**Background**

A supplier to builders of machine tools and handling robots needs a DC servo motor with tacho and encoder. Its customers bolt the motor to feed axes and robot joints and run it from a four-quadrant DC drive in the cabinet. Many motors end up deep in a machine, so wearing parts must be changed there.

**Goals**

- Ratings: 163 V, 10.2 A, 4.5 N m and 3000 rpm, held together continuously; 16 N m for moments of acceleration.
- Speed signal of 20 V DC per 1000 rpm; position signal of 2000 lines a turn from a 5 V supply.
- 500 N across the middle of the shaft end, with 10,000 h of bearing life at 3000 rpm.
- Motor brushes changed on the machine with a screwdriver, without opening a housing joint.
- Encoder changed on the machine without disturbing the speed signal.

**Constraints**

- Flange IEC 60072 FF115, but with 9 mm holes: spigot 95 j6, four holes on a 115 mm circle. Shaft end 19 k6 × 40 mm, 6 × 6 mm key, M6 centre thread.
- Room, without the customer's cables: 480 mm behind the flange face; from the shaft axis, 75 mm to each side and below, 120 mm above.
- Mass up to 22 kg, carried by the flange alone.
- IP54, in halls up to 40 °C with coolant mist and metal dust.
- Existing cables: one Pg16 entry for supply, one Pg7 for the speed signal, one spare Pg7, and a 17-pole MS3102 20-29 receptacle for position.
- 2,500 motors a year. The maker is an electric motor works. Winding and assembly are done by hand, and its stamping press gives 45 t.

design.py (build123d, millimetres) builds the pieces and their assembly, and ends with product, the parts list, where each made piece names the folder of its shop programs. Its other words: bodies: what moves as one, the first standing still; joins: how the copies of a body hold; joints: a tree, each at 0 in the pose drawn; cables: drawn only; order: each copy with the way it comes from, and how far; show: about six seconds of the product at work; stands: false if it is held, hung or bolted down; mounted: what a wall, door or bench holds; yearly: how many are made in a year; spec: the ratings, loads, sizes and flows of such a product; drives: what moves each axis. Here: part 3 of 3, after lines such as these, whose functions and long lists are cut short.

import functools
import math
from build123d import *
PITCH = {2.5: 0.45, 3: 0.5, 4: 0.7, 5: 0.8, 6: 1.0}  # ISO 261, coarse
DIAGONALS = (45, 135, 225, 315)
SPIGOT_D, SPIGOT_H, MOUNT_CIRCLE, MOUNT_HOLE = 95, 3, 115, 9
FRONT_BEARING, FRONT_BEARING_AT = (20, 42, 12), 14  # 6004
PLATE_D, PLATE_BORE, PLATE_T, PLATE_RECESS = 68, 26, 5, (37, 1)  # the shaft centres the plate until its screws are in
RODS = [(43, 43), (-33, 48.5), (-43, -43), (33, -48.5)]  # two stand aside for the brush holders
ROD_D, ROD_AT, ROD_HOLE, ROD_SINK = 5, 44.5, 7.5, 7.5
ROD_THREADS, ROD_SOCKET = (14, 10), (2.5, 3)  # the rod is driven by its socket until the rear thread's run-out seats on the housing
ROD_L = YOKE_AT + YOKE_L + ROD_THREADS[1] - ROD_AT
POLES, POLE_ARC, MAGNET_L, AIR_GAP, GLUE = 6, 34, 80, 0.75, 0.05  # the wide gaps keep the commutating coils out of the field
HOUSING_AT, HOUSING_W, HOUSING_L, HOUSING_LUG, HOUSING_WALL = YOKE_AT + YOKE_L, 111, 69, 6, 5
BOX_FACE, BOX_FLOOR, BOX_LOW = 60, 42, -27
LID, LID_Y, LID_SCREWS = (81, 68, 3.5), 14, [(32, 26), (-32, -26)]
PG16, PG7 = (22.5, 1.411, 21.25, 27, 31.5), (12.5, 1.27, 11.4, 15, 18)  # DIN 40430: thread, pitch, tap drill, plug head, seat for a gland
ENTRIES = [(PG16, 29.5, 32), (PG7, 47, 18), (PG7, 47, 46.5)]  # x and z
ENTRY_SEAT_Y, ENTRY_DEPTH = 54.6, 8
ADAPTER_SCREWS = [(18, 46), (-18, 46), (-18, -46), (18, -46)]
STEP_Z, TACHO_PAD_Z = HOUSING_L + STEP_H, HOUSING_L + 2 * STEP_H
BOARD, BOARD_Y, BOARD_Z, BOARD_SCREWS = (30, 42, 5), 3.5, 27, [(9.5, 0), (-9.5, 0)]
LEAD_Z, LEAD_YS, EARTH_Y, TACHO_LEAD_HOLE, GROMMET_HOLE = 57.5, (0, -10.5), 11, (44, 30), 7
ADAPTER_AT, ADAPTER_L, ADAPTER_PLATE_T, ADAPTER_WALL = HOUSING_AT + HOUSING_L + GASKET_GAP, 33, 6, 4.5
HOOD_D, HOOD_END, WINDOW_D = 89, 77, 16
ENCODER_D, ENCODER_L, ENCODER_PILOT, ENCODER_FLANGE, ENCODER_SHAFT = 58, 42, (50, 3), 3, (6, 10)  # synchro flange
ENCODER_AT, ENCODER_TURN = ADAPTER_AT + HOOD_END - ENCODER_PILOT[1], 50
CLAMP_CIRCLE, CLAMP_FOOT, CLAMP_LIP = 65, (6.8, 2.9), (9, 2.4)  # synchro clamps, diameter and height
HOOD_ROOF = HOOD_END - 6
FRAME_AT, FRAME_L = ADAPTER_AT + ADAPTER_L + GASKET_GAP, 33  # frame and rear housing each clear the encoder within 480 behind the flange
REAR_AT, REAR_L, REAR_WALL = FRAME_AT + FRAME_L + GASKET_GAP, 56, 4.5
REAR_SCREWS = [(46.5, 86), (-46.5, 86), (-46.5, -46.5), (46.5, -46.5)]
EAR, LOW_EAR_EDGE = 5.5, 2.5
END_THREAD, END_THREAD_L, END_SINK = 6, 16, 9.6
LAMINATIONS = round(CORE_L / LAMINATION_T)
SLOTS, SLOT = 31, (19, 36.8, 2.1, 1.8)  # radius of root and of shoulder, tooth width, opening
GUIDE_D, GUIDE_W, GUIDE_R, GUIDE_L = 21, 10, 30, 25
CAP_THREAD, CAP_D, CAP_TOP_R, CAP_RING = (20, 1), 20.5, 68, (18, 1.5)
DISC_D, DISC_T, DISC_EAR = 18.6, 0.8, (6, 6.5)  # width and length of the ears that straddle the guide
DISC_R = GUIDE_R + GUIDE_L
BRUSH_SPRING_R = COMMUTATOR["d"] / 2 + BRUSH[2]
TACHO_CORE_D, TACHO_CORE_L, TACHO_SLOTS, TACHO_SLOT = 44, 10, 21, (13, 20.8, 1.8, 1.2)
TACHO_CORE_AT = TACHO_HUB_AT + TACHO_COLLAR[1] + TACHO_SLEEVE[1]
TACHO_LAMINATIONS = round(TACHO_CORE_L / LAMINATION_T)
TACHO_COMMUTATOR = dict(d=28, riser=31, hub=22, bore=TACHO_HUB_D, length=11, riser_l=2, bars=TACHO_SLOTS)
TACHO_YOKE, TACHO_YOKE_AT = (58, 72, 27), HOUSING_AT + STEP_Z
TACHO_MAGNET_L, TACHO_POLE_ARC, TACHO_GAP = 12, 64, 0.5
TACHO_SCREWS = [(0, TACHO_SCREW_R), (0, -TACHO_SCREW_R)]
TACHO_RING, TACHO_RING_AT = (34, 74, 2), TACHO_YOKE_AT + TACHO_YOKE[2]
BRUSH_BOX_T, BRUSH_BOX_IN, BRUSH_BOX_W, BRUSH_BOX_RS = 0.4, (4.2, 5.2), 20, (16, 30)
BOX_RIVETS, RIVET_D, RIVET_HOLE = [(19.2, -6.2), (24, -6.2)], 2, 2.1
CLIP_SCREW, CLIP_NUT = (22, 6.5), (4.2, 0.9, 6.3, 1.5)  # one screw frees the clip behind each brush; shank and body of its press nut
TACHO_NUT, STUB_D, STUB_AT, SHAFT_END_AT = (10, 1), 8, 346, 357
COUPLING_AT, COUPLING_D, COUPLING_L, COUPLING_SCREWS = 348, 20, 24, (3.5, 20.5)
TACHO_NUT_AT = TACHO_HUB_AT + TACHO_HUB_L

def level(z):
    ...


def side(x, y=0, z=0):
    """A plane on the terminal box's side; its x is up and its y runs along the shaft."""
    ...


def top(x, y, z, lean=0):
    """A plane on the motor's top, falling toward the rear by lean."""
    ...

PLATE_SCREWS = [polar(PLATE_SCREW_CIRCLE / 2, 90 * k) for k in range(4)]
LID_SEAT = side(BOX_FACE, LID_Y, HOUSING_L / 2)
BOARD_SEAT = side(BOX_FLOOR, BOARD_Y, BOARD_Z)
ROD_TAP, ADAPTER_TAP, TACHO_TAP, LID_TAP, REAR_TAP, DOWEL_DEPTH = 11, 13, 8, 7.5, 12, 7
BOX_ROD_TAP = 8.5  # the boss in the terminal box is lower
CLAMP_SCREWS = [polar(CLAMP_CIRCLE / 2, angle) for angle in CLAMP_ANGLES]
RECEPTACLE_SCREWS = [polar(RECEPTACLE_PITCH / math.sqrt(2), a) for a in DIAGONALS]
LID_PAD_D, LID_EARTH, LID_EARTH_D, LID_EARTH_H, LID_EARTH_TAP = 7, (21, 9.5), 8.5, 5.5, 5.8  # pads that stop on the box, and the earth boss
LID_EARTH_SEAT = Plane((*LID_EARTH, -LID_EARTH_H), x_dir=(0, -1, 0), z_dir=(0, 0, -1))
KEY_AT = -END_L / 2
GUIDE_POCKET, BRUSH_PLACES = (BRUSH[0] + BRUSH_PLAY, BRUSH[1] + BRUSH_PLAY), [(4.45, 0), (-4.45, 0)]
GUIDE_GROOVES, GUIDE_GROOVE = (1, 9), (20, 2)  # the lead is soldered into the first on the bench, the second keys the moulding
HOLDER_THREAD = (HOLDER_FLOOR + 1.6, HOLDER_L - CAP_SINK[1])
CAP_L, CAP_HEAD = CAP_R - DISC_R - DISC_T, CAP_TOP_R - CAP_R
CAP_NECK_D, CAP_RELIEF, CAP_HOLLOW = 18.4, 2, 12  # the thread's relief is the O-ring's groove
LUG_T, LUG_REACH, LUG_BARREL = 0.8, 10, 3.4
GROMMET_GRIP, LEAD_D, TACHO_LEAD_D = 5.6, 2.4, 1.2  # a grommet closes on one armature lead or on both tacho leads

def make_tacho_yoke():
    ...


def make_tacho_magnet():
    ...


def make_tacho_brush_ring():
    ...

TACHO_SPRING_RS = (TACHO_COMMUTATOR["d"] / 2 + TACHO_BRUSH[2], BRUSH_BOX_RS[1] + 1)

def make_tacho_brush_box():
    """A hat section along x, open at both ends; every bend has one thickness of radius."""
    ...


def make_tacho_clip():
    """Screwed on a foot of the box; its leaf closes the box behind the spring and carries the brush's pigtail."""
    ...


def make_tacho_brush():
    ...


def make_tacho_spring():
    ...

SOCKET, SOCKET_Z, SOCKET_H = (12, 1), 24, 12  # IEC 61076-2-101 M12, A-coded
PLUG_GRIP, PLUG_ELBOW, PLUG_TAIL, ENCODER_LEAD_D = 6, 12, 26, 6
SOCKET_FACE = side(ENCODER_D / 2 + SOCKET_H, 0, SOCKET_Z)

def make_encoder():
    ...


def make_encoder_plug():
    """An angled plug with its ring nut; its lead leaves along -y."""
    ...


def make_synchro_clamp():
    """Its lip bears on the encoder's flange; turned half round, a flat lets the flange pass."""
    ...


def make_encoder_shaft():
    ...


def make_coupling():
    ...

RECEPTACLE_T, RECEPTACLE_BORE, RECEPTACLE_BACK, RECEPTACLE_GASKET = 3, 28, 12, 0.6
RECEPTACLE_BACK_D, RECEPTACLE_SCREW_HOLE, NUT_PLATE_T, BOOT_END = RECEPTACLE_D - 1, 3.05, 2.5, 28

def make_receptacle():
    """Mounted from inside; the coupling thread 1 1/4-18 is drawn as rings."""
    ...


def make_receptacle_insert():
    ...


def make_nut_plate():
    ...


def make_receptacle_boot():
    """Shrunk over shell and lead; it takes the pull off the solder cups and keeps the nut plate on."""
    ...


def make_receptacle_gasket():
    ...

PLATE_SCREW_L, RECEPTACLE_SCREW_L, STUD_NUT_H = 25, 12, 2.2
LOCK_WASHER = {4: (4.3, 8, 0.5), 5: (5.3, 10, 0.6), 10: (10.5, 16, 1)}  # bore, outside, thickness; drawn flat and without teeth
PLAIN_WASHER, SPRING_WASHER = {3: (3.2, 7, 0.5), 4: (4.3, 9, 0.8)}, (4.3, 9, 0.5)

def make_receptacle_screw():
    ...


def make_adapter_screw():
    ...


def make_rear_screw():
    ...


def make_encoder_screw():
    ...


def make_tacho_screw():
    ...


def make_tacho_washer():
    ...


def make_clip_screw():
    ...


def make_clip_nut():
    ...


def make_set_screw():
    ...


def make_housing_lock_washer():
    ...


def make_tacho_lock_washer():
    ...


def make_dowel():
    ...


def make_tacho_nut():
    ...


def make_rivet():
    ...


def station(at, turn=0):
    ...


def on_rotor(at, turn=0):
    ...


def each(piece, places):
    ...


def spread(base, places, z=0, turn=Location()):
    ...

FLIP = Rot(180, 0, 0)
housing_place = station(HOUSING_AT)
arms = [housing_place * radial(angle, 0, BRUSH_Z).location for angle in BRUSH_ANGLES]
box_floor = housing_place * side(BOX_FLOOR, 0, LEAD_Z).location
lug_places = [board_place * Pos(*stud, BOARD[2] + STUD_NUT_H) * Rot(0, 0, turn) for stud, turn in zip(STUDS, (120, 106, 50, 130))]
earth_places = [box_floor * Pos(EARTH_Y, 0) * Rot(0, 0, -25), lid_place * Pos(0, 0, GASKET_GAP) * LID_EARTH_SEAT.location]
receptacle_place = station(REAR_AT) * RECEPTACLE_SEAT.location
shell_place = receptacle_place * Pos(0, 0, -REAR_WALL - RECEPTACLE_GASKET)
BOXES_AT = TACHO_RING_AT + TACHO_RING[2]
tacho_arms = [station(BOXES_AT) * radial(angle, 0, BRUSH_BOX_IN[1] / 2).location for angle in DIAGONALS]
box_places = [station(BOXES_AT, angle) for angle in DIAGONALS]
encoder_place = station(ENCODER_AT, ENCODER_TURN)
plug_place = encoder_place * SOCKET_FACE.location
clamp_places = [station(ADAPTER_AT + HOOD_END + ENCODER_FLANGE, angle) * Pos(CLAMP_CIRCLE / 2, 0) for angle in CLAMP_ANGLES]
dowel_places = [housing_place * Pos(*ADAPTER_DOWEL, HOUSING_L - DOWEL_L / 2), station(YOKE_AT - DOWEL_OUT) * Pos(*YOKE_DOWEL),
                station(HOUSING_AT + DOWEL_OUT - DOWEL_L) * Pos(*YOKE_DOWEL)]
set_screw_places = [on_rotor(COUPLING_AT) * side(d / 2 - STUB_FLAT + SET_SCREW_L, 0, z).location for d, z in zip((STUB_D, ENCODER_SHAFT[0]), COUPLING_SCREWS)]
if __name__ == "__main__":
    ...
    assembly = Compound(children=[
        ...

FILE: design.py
        on_rotor(TACHO_NUT_AT) * make_tacho_lock_washer(),  # Tacho lock washer-1
        on_rotor(TACHO_NUT_AT + LOCK_WASHER[10][2]) * make_tacho_nut(),  # Tacho nut-1
        station(TACHO_YOKE_AT) * make_tacho_yoke(),  # Tacho yoke-1
        *each(make_tacho_magnet(), [station(TACHO_CORE_AT + (TACHO_CORE_L - TACHO_MAGNET_L) / 2, angle) for angle in DIAGONALS]),  # Tacho magnet
        station(TACHO_RING_AT) * make_tacho_brush_ring(),  # Tacho brush ring-1
        *each(make_tacho_brush_box(), box_places),  # Tacho brush box
        *each(make_rivet(), [place for box in box_places for place in spread(box, BOX_RIVETS, BRUSH_BOX_T)]),  # Rivet
        *each(make_clip_nut(), [box * Pos(*CLIP_SCREW, -TACHO_RING[2]) * FLIP for box in box_places]),  # Clip nut
        *each(make_tacho_clip(), [box * Pos(0, 0, BRUSH_BOX_T) for box in box_places]),  # Tacho clip
        *each(make_clip_screw(), [box * Pos(*CLIP_SCREW, 2 * BRUSH_BOX_T) for box in box_places]),  # Clip screw
        *each(make_tacho_brush(), [arm * Pos(0, 0, TACHO_COMMUTATOR["d"] / 2) for arm in tacho_arms]),  # Tacho brush
        *each(make_tacho_spring(), [arm * Pos(0, 0, TACHO_SPRING_RS[0]) for arm in tacho_arms]),  # Tacho spring
        *each(make_tacho_washer(), spread(station(BOXES_AT), TACHO_SCREWS)),  # Tacho washer
        *each(make_tacho_screw(), spread(station(BOXES_AT), TACHO_SCREWS, PLAIN_WASHER[3][2])),  # Tacho screw

        *each(make_dowel(), dowel_places),  # Dowel
        *each(make_adapter_screw(), spread(station(ADAPTER_AT), ADAPTER_SCREWS, ADAPTER_L)),  # Adapter screw
        encoder_place * make_encoder(),  # Encoder-1
        on_rotor(ENCODER_AT) * make_encoder_shaft(),  # Encoder shaft-1
        *each(make_synchro_clamp(), clamp_places),  # Synchro clamp
        *each(make_encoder_screw(), [place * Pos(0, 0, CLAMP_LIP[1]) for place in clamp_places]),  # Encoder screw
        plug_place * make_encoder_plug(),  # Encoder plug-1
        on_rotor(COUPLING_AT) * make_coupling(),  # Coupling-1
        *each(make_set_screw(), set_screw_places),  # Set screw
        shell_place * make_receptacle(),  # Receptacle-1
        shell_place * make_receptacle_insert(),  # Receptacle insert-1
        shell_place * make_receptacle_gasket(),  # Receptacle gasket-1
        shell_place * Pos(0, 0, -RECEPTACLE_T - NUT_PLATE_T) * make_nut_plate(),  # Nut plate-1
        shell_place * make_receptacle_boot(),  # Receptacle boot-1
        *each(make_receptacle_screw(), spread(receptacle_place, RECEPTACLE_SCREWS)),  # Receptacle screw
        *each(make_rear_screw(), spread(station(REAR_AT), REAR_SCREWS, EAR + LOCK_WASHER[5][2])),  # Rear screw
        *each(make_housing_lock_washer(), spread(station(REAR_AT), REAR_SCREWS, EAR)),  # Housing lock washer
    ])


# ---------------------------------------------------------------- product

def copies(name, last, first=1):
    return [f"{name}-{k}" for k in range(first, last + 1)]


def point(place, x=0, y=0, z=0):
    return [round(v, 2) for v in (place * Pos(x, y, z)).position]


def heading(place, x=0, y=0, z=0):
    return [round(v, 4) for v in ((place * Pos(x, y, z)).position - place.position).normalized()]


def via(place, at, way):
    return ["frame", point(place, *at), heading(place, *way)]


def round_axis(r, at, angles):
    """Points of a lead that follows a circle about the shaft."""
    sense = math.copysign(1, angles[-1] - angles[0])
    return [via(station(at, angle), (r, 0, 0), (0, sense, 0)) for angle in angles]


def thread(d, start, end, male=False, pitch=None):
    return {"male": male, "d": d, "pitch": pitch or PITCH[d], "from": list(start), "to": list(end)}


def taps(plane, places, d, depth, pitch=None):
    return [thread(d, point(plane.location, x, y), point(plane.location, x, y, -depth), pitch=pitch) for x, y in places]


def made(name, material, finish, **more):
    return {name: {"folder": name.lower().replace(" ", "_"), "material": material, "finish": finish, **more}}


def bought(name, what, finish=None, material=None, grams=None, **more):
    given = {"finish": finish, "material": material, "grams": grams}
    return {name: {"bought": what, **{word: value for word, value in given.items() if value}, **more}}


def put(names, way=None, travel=0):
    step = {"put": [names] if isinstance(names, str) else names}
    return {**step, "from": way, "travel": travel} if way else step


def in_place(names, how):
    return {**put(names), "in_place": how}


def joined(names, other, how):
    return [[name, other, how] for name in names]


PAINT = "#7b7d90 paint"
FRONT, REAR, UP, DOWN, SIDE, INBOARD = [0, -1, 0], [0, 1, 0], [0, 0, 1], [0, 0, -1], [-1, 0, 0], [1, 0, 0]
COMMUTATOR_NAME = "moulded commutator 56 x 24 x 32, 62 bars"
FRONT_BEARING_NAME, REAR_BEARING_NAME = "ball bearing 6004-2RS C3, 20 x 42 x 12", "ball bearing 6203-2RS C3, 17 x 40 x 12"  # C3: the shaft runs hotter than the shields
TACHO_COMMUTATOR_NAME = "moulded commutator 28 x 18 x 11, 21 bars, silver track"
ENCODER_NAME = "incremental encoder 58 mm, synchro flange, M12 socket, 2000 lines, 5 V 0.15 A, to 100 C"
RECEPTACLE_NAME = "connector MS3102 20-29P, 17 pins"
laminations, tacho_laminations = copies("Lamination", LAMINATIONS), copies("Tacho lamination", TACHO_LAMINATIONS)
liners, wedges, tacho_liners = copies("Slot liner", SLOTS), copies("Slot wedge", SLOTS), copies("Tacho liner", TACHO_SLOTS)
ON_A_STUD = ("Lug", "Terminal washer", "Terminal spring washer", "Terminal nut")
outward = [heading(arm, z=1) for arm in arms]
tacho_outward = [heading(arm, z=1) for arm in tacho_arms]
SOLDER_R, LEAD_AT = GUIDE_R + GUIDE_GROOVES[0] + GUIDE_GROOVE[1] / 2, HOUSING_AT + LEAD_Z
lug_ends = [via(place, (LUG_REACH, 0, LUG_BARREL / 2), (-1, 0, 0)) for place in lug_places + earth_places]
BOX_ROOF = BRUSH_BOX_IN[1] + BRUSH_BOX_T
ENCODER_LOOP = [((29, 48, 15), (-0.6, 0.7, -1)), ((8, 64, 4), (-1, 0.5, -0.1)), ((-22, 68, 4), (-1, -0.2, 0)), ((-45, 43, 16), (-0.1, -1, 0.9)),
                ((-38, 30, 40), (0.7, 0, 1)), ((-21, 36, 55), (1, 1, 0.6))]  # places behind the adapter, and headings

product = {
    "name": "DC servo motor with tacho and encoder, 163 V 10.2 A 4.5 N m 3000 rpm",
    "yearly": 2500,
    "stands": False, "mounted": ["Front shield-1"],  # bolted to its machine by the flange
    "pieces": {
        **made("Front shield", "aluminium A380", PAINT),  # the flange's face stays bare, as do all joint faces and earth seats
        **made("Yoke", "ductile iron", PAINT),
        **made("Magnet cage", "PBT-GF30", "black plastic"),
        **made("Brush housing", "aluminium A380", PAINT, threads=[
            *taps(Plane.XY, RODS[:1], ROD_D, -BOX_ROD_TAP), *taps(Plane.XY, RODS[1:], ROD_D, -ROD_TAP),
            *taps(level(HOUSING_L), ADAPTER_SCREWS, 5, ADAPTER_TAP), *taps(level(STEP_Z), TACHO_SCREWS, 3, TACHO_TAP),
            *taps(LID_SEAT, LID_SCREWS, 4, LID_TAP), *taps(BOARD_SEAT, BOARD_SCREWS, 3, HOUSING_WALL), *taps(side(BOX_FLOOR), [(EARTH_Y, LEAD_Z)], 4, HOUSING_WALL),
            *[taps(top(x, ENTRY_SEAT_Y, z), [(0, 0)], size[0], HOUSING_WALL, size[1])[0] for size, x, z in ENTRIES]]),
        **made("Adapter", "aluminium A380", PAINT, threads=taps(level(ADAPTER_L), REAR_SCREWS, 5, REAR_TAP) + taps(level(HOOD_END), CLAMP_SCREWS, 3, HOOD_END - HOOD_ROOF)),
        **made("Rear frame", "aluminium A380", PAINT),
        **made("Rear housing", "aluminium A380", PAINT),
        **made("Terminal lid", "aluminium A380", PAINT, threads=taps(LID_EARTH_SEAT, [(0, 0)], 4, LID_EARTH_TAP)),
        **made("Lid gasket", "foam", "black rubber"),  # closed-cell nitrile
        **made("Adapter gasket", "rubber NBR", "black rubber"),
        **made("Rear gasket", "rubber NBR", "black rubber"),
        **made("Rating plate", "aluminium 5052-H32", "aluminium"),
        **made("Tie rod", "bolt steel 23MnB4", "zinc steel", threads=[
            thread(ROD_D, (0, 0, 0), (0, 0, ROD_THREADS[0]), True), thread(ROD_D, (0, 0, ROD_L - ROD_THREADS[1]), (0, 0, ROD_L), True)]),
        **made("Nut plate", "mild steel S235", "zinc steel", threads=taps(level(NUT_PLATE_T), RECEPTACLE_SCREWS, 3, NUT_PLATE_T)),
        **made("Bearing plate", "mild steel S235", "zinc steel", threads=taps(level(PLATE_T), PLATE_SCREWS, 5, PLATE_T)),
        **made("Shaft", "steel C45", "steel", threads=[thread(TACHO_NUT[0], (0, 0, TACHO_NUT_AT - 3), (0, 0, STUB_AT), True, TACHO_NUT[1])]),
        **made("Lamination", "electrical steel M400-50A", "steel"),  # the sheets of both cores are insulated by a phosphate coat
        **made("End insulator", "phenolic laminate", "#c9b26b plastic"),
        **made("Core ring", "free-cutting steel 11SMnPb30", "steel"),
        **made("Winding sleeve", "phenolic laminate", "#c9b26b plastic"),
        **made("Brush guide", "brass C360", "brass"),

        **made("Brush holder", "bakelite", "#3a3a44 plastic", threads=[thread(CAP_THREAD[0], *[(0, 0, z) for z in HOLDER_THREAD], pitch=CAP_THREAD[1])]),
        # Caps and plugs take their colour from the motor's last coat of paint
        **made("Brush cap", "bakelite", "#7b7d90 plastic", threads=[thread(CAP_THREAD[0], (0, 0, 1 - CAP_L), (0, 0, -CAP_RELIEF), True, CAP_THREAD[1])]),
        **made("Contact disc", "brass C260", "brass"),
        **made("Brush spring", "stainless steel 304", "stainless steel"),
        **made("Terminal board", "bakelite", "#4a2c1c plastic"),
        **made("Board backing", "PET", "#efe6c8 plastic"),
        **made("Lid liner", "PET", "#efe6c8 plastic"),
        **made("Tacho hub", "free-cutting steel 11SMnPb30", "steel"),
        **made("Tacho lamination", "electrical steel M400-50A", "steel"),
        **made("Tacho insulator", "PBT-GF30", "black plastic"),
        **made("Tacho yoke", "mild steel S235", "zinc steel"),
        **made("Tacho brush ring", "phenolic laminate", "#4a2c1c plastic"),
        **made("Tacho brush box", "brass C260", "brass"),
        **made("Tacho clip", "brass C260", "brass"),
        **made("Tacho spring", "stainless steel 304", "stainless steel"),
        **bought("Magnet", "ferrite arc magnet Y30BH, 96 x 77.5 x 80, 34 degrees", "#2e2e30 plastic", "ferrite", 94),
        # Tacho: 7056 conductors need 0.085 mWb a pole for 20 V at 1000 rpm; the magnets keep 0.10 out of their circuit, and are trimmed down on test.
        **bought("Tacho magnet", "alnico 8 arc magnet 58 x 45 x 12, 64 degrees, stabilised in air", "blackened steel", "alnico", 16),
        # Only the wire is bought: the maker winds both armatures
        **bought("Winding", "enamelled copper wire 1.18, class F, 62 coils of 6 turns, 163 V 10.2 A", "copper", "copper", 1600),
        **bought("Tacho winding", "enamelled copper wire 0.16, 21 coils of 168 turns, 20 V at 1000 rpm", "copper", "copper", 50),
        **bought("Slot liner", "slot liner, band of aramid paper 0.2, class F", "#efe6c8 plastic", "card", 1, flexible=True),
        **bought("Slot wedge", "slot wedge, band of aramid board 1 x 5, class F", "#c9b26b plastic", "card", 1, flexible=True),
        **bought("Tacho liner", "slot liner, band of aramid paper 0.1, class F", "#efe6c8 plastic", "card", 0.05, flexible=True),
        **bought("Band", "resin glass banding tape 10", "#e3dcc0 plastic", "glass tape", 3),
        **bought("Commutator", COMMUTATOR_NAME, "copper", "copper", 290),
        **bought("Commutator hub", COMMUTATOR_NAME, "#4a2c1c plastic", "bakelite", 75),
        **bought("Tacho commutator", TACHO_COMMUTATOR_NAME, "copper", "copper", 22),
        **bought("Tacho commutator hub", TACHO_COMMUTATOR_NAME, "#4a2c1c plastic", "bakelite", 2),
        **bought("Brush", "electrographite brush 6.3 x 8 x 16 with pigtail", "#33302e plastic", "graphite", 2.8),
        **bought("Tacho brush", "silver-graphite brush 4 x 5 x 8 with pigtail", "#55555a plastic", "graphite", 0.7),
        **bought("Front inner ring", FRONT_BEARING_NAME, "steel", "bearing steel 100Cr6"),
        **bought("Front outer ring", FRONT_BEARING_NAME, "steel", "bearing steel 100Cr6"),
        **bought("Rear inner ring", REAR_BEARING_NAME, "steel", "bearing steel 100Cr6"),
        **bought("Rear outer ring", REAR_BEARING_NAME, "steel", "bearing steel 100Cr6"),
        **bought("Shaft seal", "radial shaft seal DIN 3760 A 20 x 35 x 7", "black rubber", "rubber NBR", 8),
        **bought("Front circlip", "circlip DIN 471 20 x 1.2", "blackened steel", "spring steel", 1.3, flexible=True),
        **bought("Rear circlip", "circlip DIN 471 17 x 1", "blackened steel", "spring steel", 0.9, flexible=True),
        **bought("Wave washer", "wave spring washer for 6203, 39 x 33 x 0.4, free height 3.5", "blackened steel", "spring steel", 1, flexible=True),
        **bought("Key", "parallel key DIN 6885 A 6 x 6 x 32", "steel", "steel C45", 9),
        **bought("Tacho key", "parallel key DIN 6885 A 3 x 3 x 12", "steel", "steel C45", 0.8),
        **bought("Cap O-ring", "ORING 18x1.5"),
        **bought("Lug", "crimp ring terminal M4", "tin", "copper", 0.6),
        **bought("Grommet", "rubber grommet 2.4 x 7", "black rubber", "rubber NBR", 0.3),
        **bought("Large plug", "blind plug Pg16 with sealing lip", "#7b7d90 plastic", "PA6-GF30", 5, threads=[thread(PG16[0], (0, 0, 0), (0, 0, -5), True, PG16[1])]),
        **bought("Small plug", "blind plug Pg7 with sealing lip", "#7b7d90 plastic", "PA6-GF30", 1.5, threads=[thread(PG7[0], (0, 0, 0), (0, 0, -5), True, PG7[1])]),
        **bought("Encoder", ENCODER_NAME, "aluminium", "aluminium", 300, threads=[
            thread(SOCKET[0], point(SOCKET_FACE.location), point(SOCKET_FACE.location, z=3 - SOCKET_H), True, SOCKET[1])]),
        **bought("Encoder plug", "angled M12 plug, A-coded, 8 pins, with moulded screened lead", "black plastic", "TPU", 14,
                 threads=[thread(SOCKET[0], (0, 0, 0), (0, 0, -PLUG_GRIP), pitch=SOCKET[1])]),
        **bought("Synchro clamp", "synchro clamp for 58 mm encoders, M3", "nickel", "brass", 1.7),
        **bought("Encoder shaft", ENCODER_NAME, "steel", "steel", 6.5),
        **bought("Coupling", "bellows coupling 20 x 24, bores 8 and 6", "stainless steel", "stainless steel 304", 25,
                 threads=[thread(4, (COUPLING_D / 2, 0, z), (d / 2, 0, z)) for d, z in zip((STUB_D, ENCODER_SHAFT[0]), COUPLING_SCREWS)]),
        **bought("Receptacle", RECEPTACLE_NAME, "nickel", "aluminium", 25),
        **bought("Receptacle boot", "heat-shrink boot with adhesive, straight, for shell size 20", "black rubber", "rubber EPDM", 3),
        **bought("Receptacle insert", RECEPTACLE_NAME, "#3b2a24 plastic", "PBT-GF30", 20),
        **bought("Receptacle gasket", "flange gasket for shell size 20", "black rubber", "rubber NBR", 0.5),
        **bought("Plate screw", "slotted cheese head screw ISO 1207 M5x25, yellow zinc", "brass", "steel", 4.8, threads=[thread(5, (0, 0, 0), (0, 0, -PLATE_SCREW_L), True)]),
        **bought("Receptacle screw", "slotted cheese head screw ISO 1207 M3x12", PAINT, "steel", 0.9, threads=[thread(3, (0, 0, 0), (0, 0, -RECEPTACLE_SCREW_L), True)]),
        **bought("Drive stud", "round head grooved pin ISO 8746 2 x 4", "steel", "steel", 0.2),  # 2.15 over its ridges, drawn plain
        **bought("Rod washer", "ISO7089 M5", PAINT),
        **bought("Rod nut", "ISO4032 M5", PAINT),
        **bought("Board screw", "ISO7045 M3x8"),
        **bought("Terminal stud", "ISO4017 M4x12", "brass"),
        **bought("Stud nut", "ISO4035 M4", "brass"),
        **bought("Terminal nut", "ISO4032 M4", "brass"),
        **bought("Terminal washer", "ISO7089 M4", "brass"),
        **bought("Terminal spring washer", "DIN137 M4"),
        **bought("Earth washer", "ISO7089 M4"),
        **bought("Earth screw", "ISO7045 M4x8"),
        **bought("Lid earth screw", "ISO7045 M4x6"),
        **bought("Earth lock washer", "serrated lock washer DIN 6798 A 4.3", "zinc steel", "spring steel", 0.14),
        **bought("Housing lock washer", "serrated lock washer DIN 6798 A 5.3", "zinc steel", "spring steel", 0.26),
        **bought("Tacho lock washer", "ribbed lock washer 10.5 x 16 x 1", "blackened steel", "spring steel", 0.9),
        **bought("Spacer washer", "small washer ISO 7092 5.3 x 9 x 1", "zinc steel", "steel", 0.33),
        **bought("Sealing ring", "copper sealing washer DIN 7603 A 5 x 9 x 1", "copper", "copper", 0.37),
        **bought("Lid screw", "ISO10642 M4x10", PAINT),
        **bought("Tacho nut", "ISO4035 M10x1"),  # sold as DIN 439 B in this pitch
        **bought("Rivet", "RIVET 2x2.4"),
        **bought("Clip nut", "CLINCH M2.5"),
        **bought("Clip screw", "ISO7045 M2.5x5"),
        **bought("Tacho washer", "ISO7089 M3"),
        **bought("Tacho screw", "ISO4762 M3x35"),
        **bought("Dowel", "ISO2338 4x12"),
        **bought("Adapter screw", "ISO4762 M5x45"),
        **bought("Encoder screw", "ISO4762 M3x12"),
        **bought("Set screw", "ISO4026 M4x5"),
        **bought("Rear screw", "ISO4762 M5x50"),
    },
    "bodies": {
        "frame": ["Front shield-1"],
        "rotor": ["Shaft-1", "Key-1", *laminations, *copies("End insulator", 2), "Core ring-1", *copies("Winding sleeve", 2), "Winding-1", *liners, *wedges, *copies("Band", 2),
                  "Commutator-1", "Commutator hub-1", "Front inner ring-1", "Rear inner ring-1", "Front circlip-1", "Rear circlip-1",
                  "Tacho hub-1", "Tacho key-1", *tacho_laminations, *copies("Tacho insulator", 2), *tacho_liners, "Tacho winding-1",
                  "Tacho commutator-1", "Tacho commutator hub-1", "Tacho nut-1", "Tacho lock washer-1", "Coupling-1", *copies("Set screw", 2), "Encoder shaft-1"],
    },
    # Rods, their nuts and all screws without a lock washer are set with thread-locking compound, which also seals them; not listed
    "joins": [
        # The front of the core, the tacho's core and both commutator hubs sit on knurls, drawn plain
        *joined(["Key-1", "Tacho key-1", *laminations, "Core ring-1", "Commutator hub-1", "Front inner ring-1", "Rear inner ring-1"], "Shaft-1", "press"),
        *joined([*tacho_laminations, "Tacho commutator hub-1"], "Tacho hub-1", "press"),
        # Each core is stacked on a mandrel, whose blade in one slot sets the skew, bonded with thin epoxy and pressed on as one.
        *[[*pair, "glue"] for stack in (laminations, tacho_laminations) for pair in zip(stack, stack[1:])],
        *joined([*liners, *wedges, *copies("Band", 2), *copies("Winding sleeve", 2)], "Winding-1", "glue"),  # impregnating resin
        *joined(tacho_liners, "Tacho winding-1", "glue"),
        ["Winding-1", "Commutator-1", "solder"],
        ["Tacho winding-1", "Tacho commutator-1", "solder"],
        *joined(copies("Magnet", 2 * POLES) + copies("Magnet cage", 2), "Yoke-1", "glue"),
        *joined(copies("Tacho magnet", 4), "Tacho yoke-1", "glue"),
        *joined(copies("Drive stud", 4), "Yoke-1", "press"),
        *joined(copies("Brush holder", 2), "Brush housing-1", "glue"),  # epoxy, which also seals them
        ["Dowel-1", "Brush housing-1", "press"],
        *joined(copies("Dowel", 3, 2), "Yoke-1", "press"),
        *joined(copies("Clip nut", 4), "Tacho brush ring-1", "press"),
        ["Lid liner-1", "Terminal lid-1", "glue"],
        ["Receptacle boot-1", "Receptacle-1", "glue"],
        *[[f"Brush holder-{k}", f"Brush guide-{k}", "overmould"] for k in (1, 2)],
        ["Shaft seal-1", "Front shield-1", "press"],  # 0.25 tight as sold, drawn as fitted
    ],
    "joints": [{"name": "shaft", "type": "hinge", "on": "frame", "moves": "rotor", "at": point(station(FRONT_BEARING_AT)), "axis": REAR}],
    "drives": [{"joint": "shaft", "by": ["Magnet-1", "Winding-1"], "rated": 4.5, "peak": 16, "speed": 18000, "brake": False}],  # 0.45 N m/A
    # Armature rail: 163 V, 10.2 A (36 A for a moment) from the four-quadrant drive in the cabinet, which has the fuses, the overload limit and the stop
    #   circuit. The user's cable and gland replace the Pg16 plug and end on studs A1 and A2. The current runs on by two leads of 1.5 mm2, soldered to
    #   the guides, and by contact discs, pigtails, brushes and commutator.
    # Earth: the user's PE core goes under the earth screw's washer. A wire bonds the lid; bare joint faces, screws and serrated washers bond the housings.
    # Heat: 4.5 N m is the rating at stall and low speed. The closed case sheds about 3 N m at 3000 rpm, and the drive's I2t limit is set to that.
    # Tacho: its own source, 60 V and 5 mA at 3000 rpm; pigtails to the clips, which are screwed on the boxes, two links, and two leads to the other studs,
    #   then through a Pg7 entry to the drive's speed input.
    # Encoder rail: 5 V, 0.15 A from the controller's position input, by the receptacle and a screened lead, soldered to it on the bench, whose keyed
    #   plug goes on the encoder. There is no brake and no fan.
    "cables": [
        {"d": LEAD_D, "finish": "red plastic", "through": [
            via(arms[0], (GUIDE_GROOVE[0] / 2, 0, SOLDER_R), (1, 1, 0.1)), *round_axis(32, LEAD_AT - 3.5, (90, 70)),
            via(housing_place, (24, 13, LEAD_Z - 2.5), (0.3, -1, 0.1)), *[via(box_floor, (LEAD_YS[0], 0, z), UP) for z in (-6.5, 0)], lug_ends[0]]},
        {"d": LEAD_D, "finish": "blue plastic", "through": [
            via(arms[1], (GUIDE_GROOVE[0] / 2, 0, SOLDER_R), (1, -0.6, -0.4)), *[via(box_floor, (LEAD_YS[1], 0, z), UP) for z in (-6.5, 0)], lug_ends[1]]},
        {"d": LEAD_D, "finish": "green and yellow plastic", "through": [  # the lid's earth wire, with slack to lay the lid aside
            via(earth_places[0], (LUG_REACH, 0, LUG_BARREL / 2), (1, 0, 0)), via(housing_place, (39, 34, 45), (-0.6, 0.7, -1)),
            via(housing_place, (31, 35, 22), DOWN), via(housing_place, (42, 34, 10), (1, 0, 0)), via(housing_place, (53.5, 35, 22), UP), lug_ends[5]]},
        # Each pigtail is 19 long and lies crumpled in its spring, to follow 8 of wear; drawn straight
        *[{"d": 1.2, "finish": "copper", "through": [via(arm, (x, y, BRUSH_SPRING_R), UP), via(arm, (x, y, DISC_R + DISC_T / 2), UP)]}
          for arm in arms for x, y in BRUSH_PLACES],
        *[{"d": 0.5, "finish": "copper", "through": [via(arm, (0, 0, r), UP) for r in TACHO_SPRING_RS]} for arm in tacho_arms],
        *[{"d": TACHO_LEAD_D, "finish": finish, "through": [
            via(station(BOXES_AT, start), (r, 0, BOX_ROOF), (0, 1, 0.6)), *round_axis(r, BOXES_AT + BOX_ROOF + 3, range(start + 30, start + 151, 30)),
            via(station(BOXES_AT, start + 180), (r, 0, BOX_ROOF), (0, 1, -0.6))]}
          for start, r, finish in ((DIAGONALS[0], 21, "red plastic"), (DIAGONALS[1], 25, "blue plastic"))],
        {"d": TACHO_LEAD_D, "finish": "red plastic", "through": [
            via(station(BOXES_AT, DIAGONALS[0]), (26, 0, BOX_ROOF), (1, 0, 0.4)), via(station(BOXES_AT, 42), (38.7, 0, 0), DOWN),
            via(station(BOXES_AT, 41), (38.7, 0, -6), DOWN), via(housing_place, (TACHO_LEAD_HOLE[0], TACHO_LEAD_HOLE[1] + TACHO_LEAD_D / 2, HOUSING_L + 2), DOWN),
            via(housing_place, (TACHO_LEAD_HOLE[0], TACHO_LEAD_HOLE[1] + TACHO_LEAD_D / 2, HOUSING_L - 9), DOWN), via(housing_place, (53, 27, 38), (0.2, -0.3, -1)), lug_ends[2]]},
        {"d": TACHO_LEAD_D, "finish": "blue plastic", "through": [
            via(station(BOXES_AT, DIAGONALS[3]), (28, 0, BOX_ROOF), (0, 1, 0.5)), *round_axis(31, BOXES_AT + BOX_ROOF + 2, (-20, 0)),
            via(station(BOXES_AT, 28), (38.7, 0, 0), (0, 0.4, -1)), via(station(BOXES_AT, 30), (38.7, 0, -6), DOWN),
            via(housing_place, (TACHO_LEAD_HOLE[0], TACHO_LEAD_HOLE[1] - TACHO_LEAD_D / 2, HOUSING_L + 2), DOWN),
            via(housing_place, (TACHO_LEAD_HOLE[0], TACHO_LEAD_HOLE[1] - TACHO_LEAD_D / 2, HOUSING_L - 9), DOWN), via(housing_place, (55, 21, 36), (0.3, -0.8, -1)),
            via(housing_place, (58.3, 3, 32), (0, -1, -0.1)), via(housing_place, (54.5, -12, 29), (-0.4, -0.7, -0.6)), lug_ends[3]]},
        {"d": ENCODER_LEAD_D, "finish": "black rubber", "through": [  # its loop lets the rear housing be drawn off far enough to undo the plug
            via(plug_place, (0, -PLUG_TAIL, PLUG_ELBOW), (0, -1, 0)), *[via(station(FRAME_AT), *row) for row in ENCODER_LOOP],
            via(shell_place, (0, 0, -BOOT_END), UP), via(shell_place, (0, 0, -RECEPTACLE_BACK - 3), UP)]},
    ],
    "order": [
        {"group": "commutator", "steps": [put(["Commutator hub-1", "Commutator-1"])]},
        *[{"group": name, "steps": [put(stack[0]), *[put(sheet, REAR, 5) for sheet in stack[1:]]]} for name, stack in (("core", laminations), ("tacho core", tacho_laminations))],
        {"group": "armature", "steps": [
            put("Shaft-1"), put("Winding sleeve-1", FRONT, 110),
            *[put(name, REAR, 295) for name in ("End insulator-1", "@core", "End insulator-2", "Core ring-1", "Winding sleeve-2")],
            put("@commutator", REAR, 115),  # the press tool sets a bar in line with a slot
            # Liners and wedges are pushed in from one end and twist with the skew
            in_place(liners, "threaded"), in_place("Winding-1", "wound"), in_place(wedges, "threaded"), in_place(copies("Band", 2), "wound"),
            put("Bearing plate-1", FRONT, 80),
            put(["Front inner ring-1", "Front outer ring-1"], FRONT, 75), put("Front circlip-1", FRONT, 60),
            put(["Rear inner ring-1", "Rear outer ring-1"], REAR, 80), put("Rear circlip-1", REAR, 70)]},
        {"group": "stator", "steps": [  # the magnets are magnetised once they are bonded
            put("Yoke-1"), put("Magnet cage-1", FRONT, 25), put(copies("Magnet", POLES), REAR, 170), put(copies("Magnet", 2 * POLES, POLES + 1), REAR, 90),
            put("Magnet cage-2", REAR, 25), put("Dowel-2", FRONT, 15), put("Dowel-3", REAR, 15),
            put("Rating plate-1", SIDE, 10), put(copies("Drive stud", 4), SIDE, 10)]},
        # Each holder is moulded round its guide, not pushed on
        *[{"group": f"holder {k}", "steps": [put(f"Brush guide-{k}"), put(f"Brush holder-{k}", way, 30)]} for k, way in enumerate(outward, 1)],
        {"group": "terminals", "steps": [put("Terminal board-1"), put(copies("Terminal stud", 4), INBOARD, 20), put(copies("Stud nut", 4), SIDE, 15)]},
        {"group": "brush end", "steps": [
            put("Brush housing-1"), *[put(f"@holder {k}", way, 50) for k, way in enumerate(outward, 1)],
            put("Dowel-1", REAR, 15), put(copies("Grommet", 2), SIDE, 30), put("Grommet-3", REAR, 15),
            put("Board backing-1", SIDE, 25), put("@terminals", SIDE, 25), put(copies("Board screw", 2), SIDE, 30),
            *[put(name, SIDE, 30) for name in ("Lug-5", "Earth washer-1", "Earth lock washer-1", "Earth screw-1")],
            *[put(copies(name, 2), SIDE, 15) for name in ON_A_STUD],
            put("Wave washer-1", FRONT, 80), put(copies("Tie rod", 4), FRONT, 20)]},
        {"group": "tacho armature", "steps": [
            put("Tacho hub-1"), *[put(name, REAR, 38) for name in ("Tacho insulator-1", "@tacho core", "Tacho insulator-2")],
            put(["Tacho commutator hub-1", "Tacho commutator-1"], REAR, 15), put(tacho_liners, FRONT, 22), in_place("Tacho winding-1", "wound")]},
        {"group": "tacho field", "steps": [put("Tacho yoke-1"), put(copies("Tacho magnet", 4), REAR, 25)]},
        {"group": "tacho ring", "steps": [
            put("Tacho brush ring-1"), put(copies("Clip nut", 4), FRONT, 10), put(copies("Tacho brush box", 4), REAR, 10), put(copies("Rivet", 8), REAR, 10)]},
        {"group": "encoder", "steps": [put(["Encoder-1", "Encoder shaft-1"]), put("Coupling-1", FRONT, 15), put(copies("Set screw", 2), heading(on_rotor(0), x=1), 12)]},
        {"group": "receptacle", "steps": [
            put(["Receptacle-1", "Receptacle insert-1"]), put("Receptacle gasket-1", heading(receptacle_place, z=1), 25),
            *[put(name, heading(receptacle_place, z=-1), 20) for name in ("Nut plate-1", "Receptacle boot-1")]]},
        {"group": "rear housing", "steps": [
            put("Rear housing-1"), {"put": ["@receptacle"], "path": [[25 * v for v in heading(receptacle_place, z=-1)], [0, -90, 0]]},
            put(copies("Receptacle screw", 4), heading(receptacle_place, z=1), 30)]},
        *[{"group": f"rear gasket {k}", "steps": [put(f"Rear gasket-{k}"), put(copies("Spacer washer", 4 * k, 4 * k - 3), REAR, 5)]} for k in (1, 2)],
        {"group": "lid", "steps": [put("Terminal lid-1"), *[put(name, INBOARD, 15) for name in ("Lid liner-1", "Lug-6", "Earth lock washer-2", "Lid earth screw-1")]]},
        put("Front shield-1"), put("Shaft seal-1", REAR, 65), put("@armature", REAR, 110), put(copies("Sealing ring", 4), FRONT, 15), put(copies("Plate screw", 4), FRONT, 45),
        put("@stator", REAR, 305), put("@brush end", REAR, 320),
        *[{"put": [f"{name}-{k}"], "path": [[0, -12, 0], [-x, 0, y]]} for k, (x, y) in enumerate(RODS, 1) for name in ("Rod washer", "Rod nut")],
        *[put(name, way, 50) for k, way in enumerate(outward, 1) for name in (
            f"Brush-{2 * k - 1}", f"Brush-{2 * k}", copies("Brush spring", 2 * k, 2 * k - 1), f"Contact disc-{k}", f"Cap O-ring-{k}", f"Brush cap-{k}")],
        put("Tacho key-1", heading(on_rotor(0), x=1), 10), put("@tacho armature", REAR, 60), put("Tacho lock washer-1", REAR, 25), put("Tacho nut-1", REAR, 25),
        put("@tacho field", REAR, 65), put("@tacho ring", REAR, 35), put(copies("Tacho washer", 2), REAR, 10), put(copies("Tacho screw", 2), REAR, 45),
        *[put(f"{name}-{k}", way, 20) for k, way in enumerate(tacho_outward, 1) for name in ("Tacho brush", "Tacho spring", "Tacho clip")],
        put(copies("Clip screw", 4), REAR, 15), *[put(copies(name, 4, 3), SIDE, 15) for name in ON_A_STUD],
        put("Adapter gasket-1", REAR, 65), put("Adapter-1", REAR, 65), put(copies("Adapter screw", 4), REAR, 50),
        put("@encoder", REAR, 35),  # the coupling's front screw is then tightened through the window
        *[put(f"Synchro clamp-{k}", heading(place, x=1), 15) for k, place in enumerate(clamp_places, 1)], put(copies("Encoder screw", 3), REAR, 45),
        put("@rear gasket 1", REAR, 90), put("Rear frame-1", REAR, 90), put("Encoder plug-1", heading(plug_place, z=1), 15),
        put("@rear gasket 2", REAR, 55), put("@rear housing", REAR, 55),
        put(copies("Housing lock washer", 4), REAR, 90), put(copies("Rear screw", 4), REAR, 105),
        put("Lid gasket-1", SIDE, 10), put("@lid", SIDE, 20), put(copies("Lid screw", 2), SIDE, 15),
        put(["Large plug-1", *copies("Small plug", 2)], UP, 12), put("Key-1", heading(on_rotor(0), x=1), 10),
    ],
    "show": [{"move": {"shaft": 90}, "seconds": 1}, {"move": {"shaft": -90}, "seconds": 1}, {"move": {"shaft": 720}, "seconds": 2.5, "steady": True},
             {"move": {"shaft": 0}, "seconds": 1.5}],
    "spec": {
        "grams": 19000,
        "volts": 163, "watts": 1660, "ip": 54,
        "mates": [["Front shield-1", f"PCD {MOUNT_CIRCLE}"], ["Shaft-1", f"M{END_THREAD}"]],
        "loads": [{"joint": "shaft", "newton_metres": 16}, {"on": "Shaft-1", "newtons": 500, "way": DOWN, "at": point(station(KEY_AT))}],
    },
}
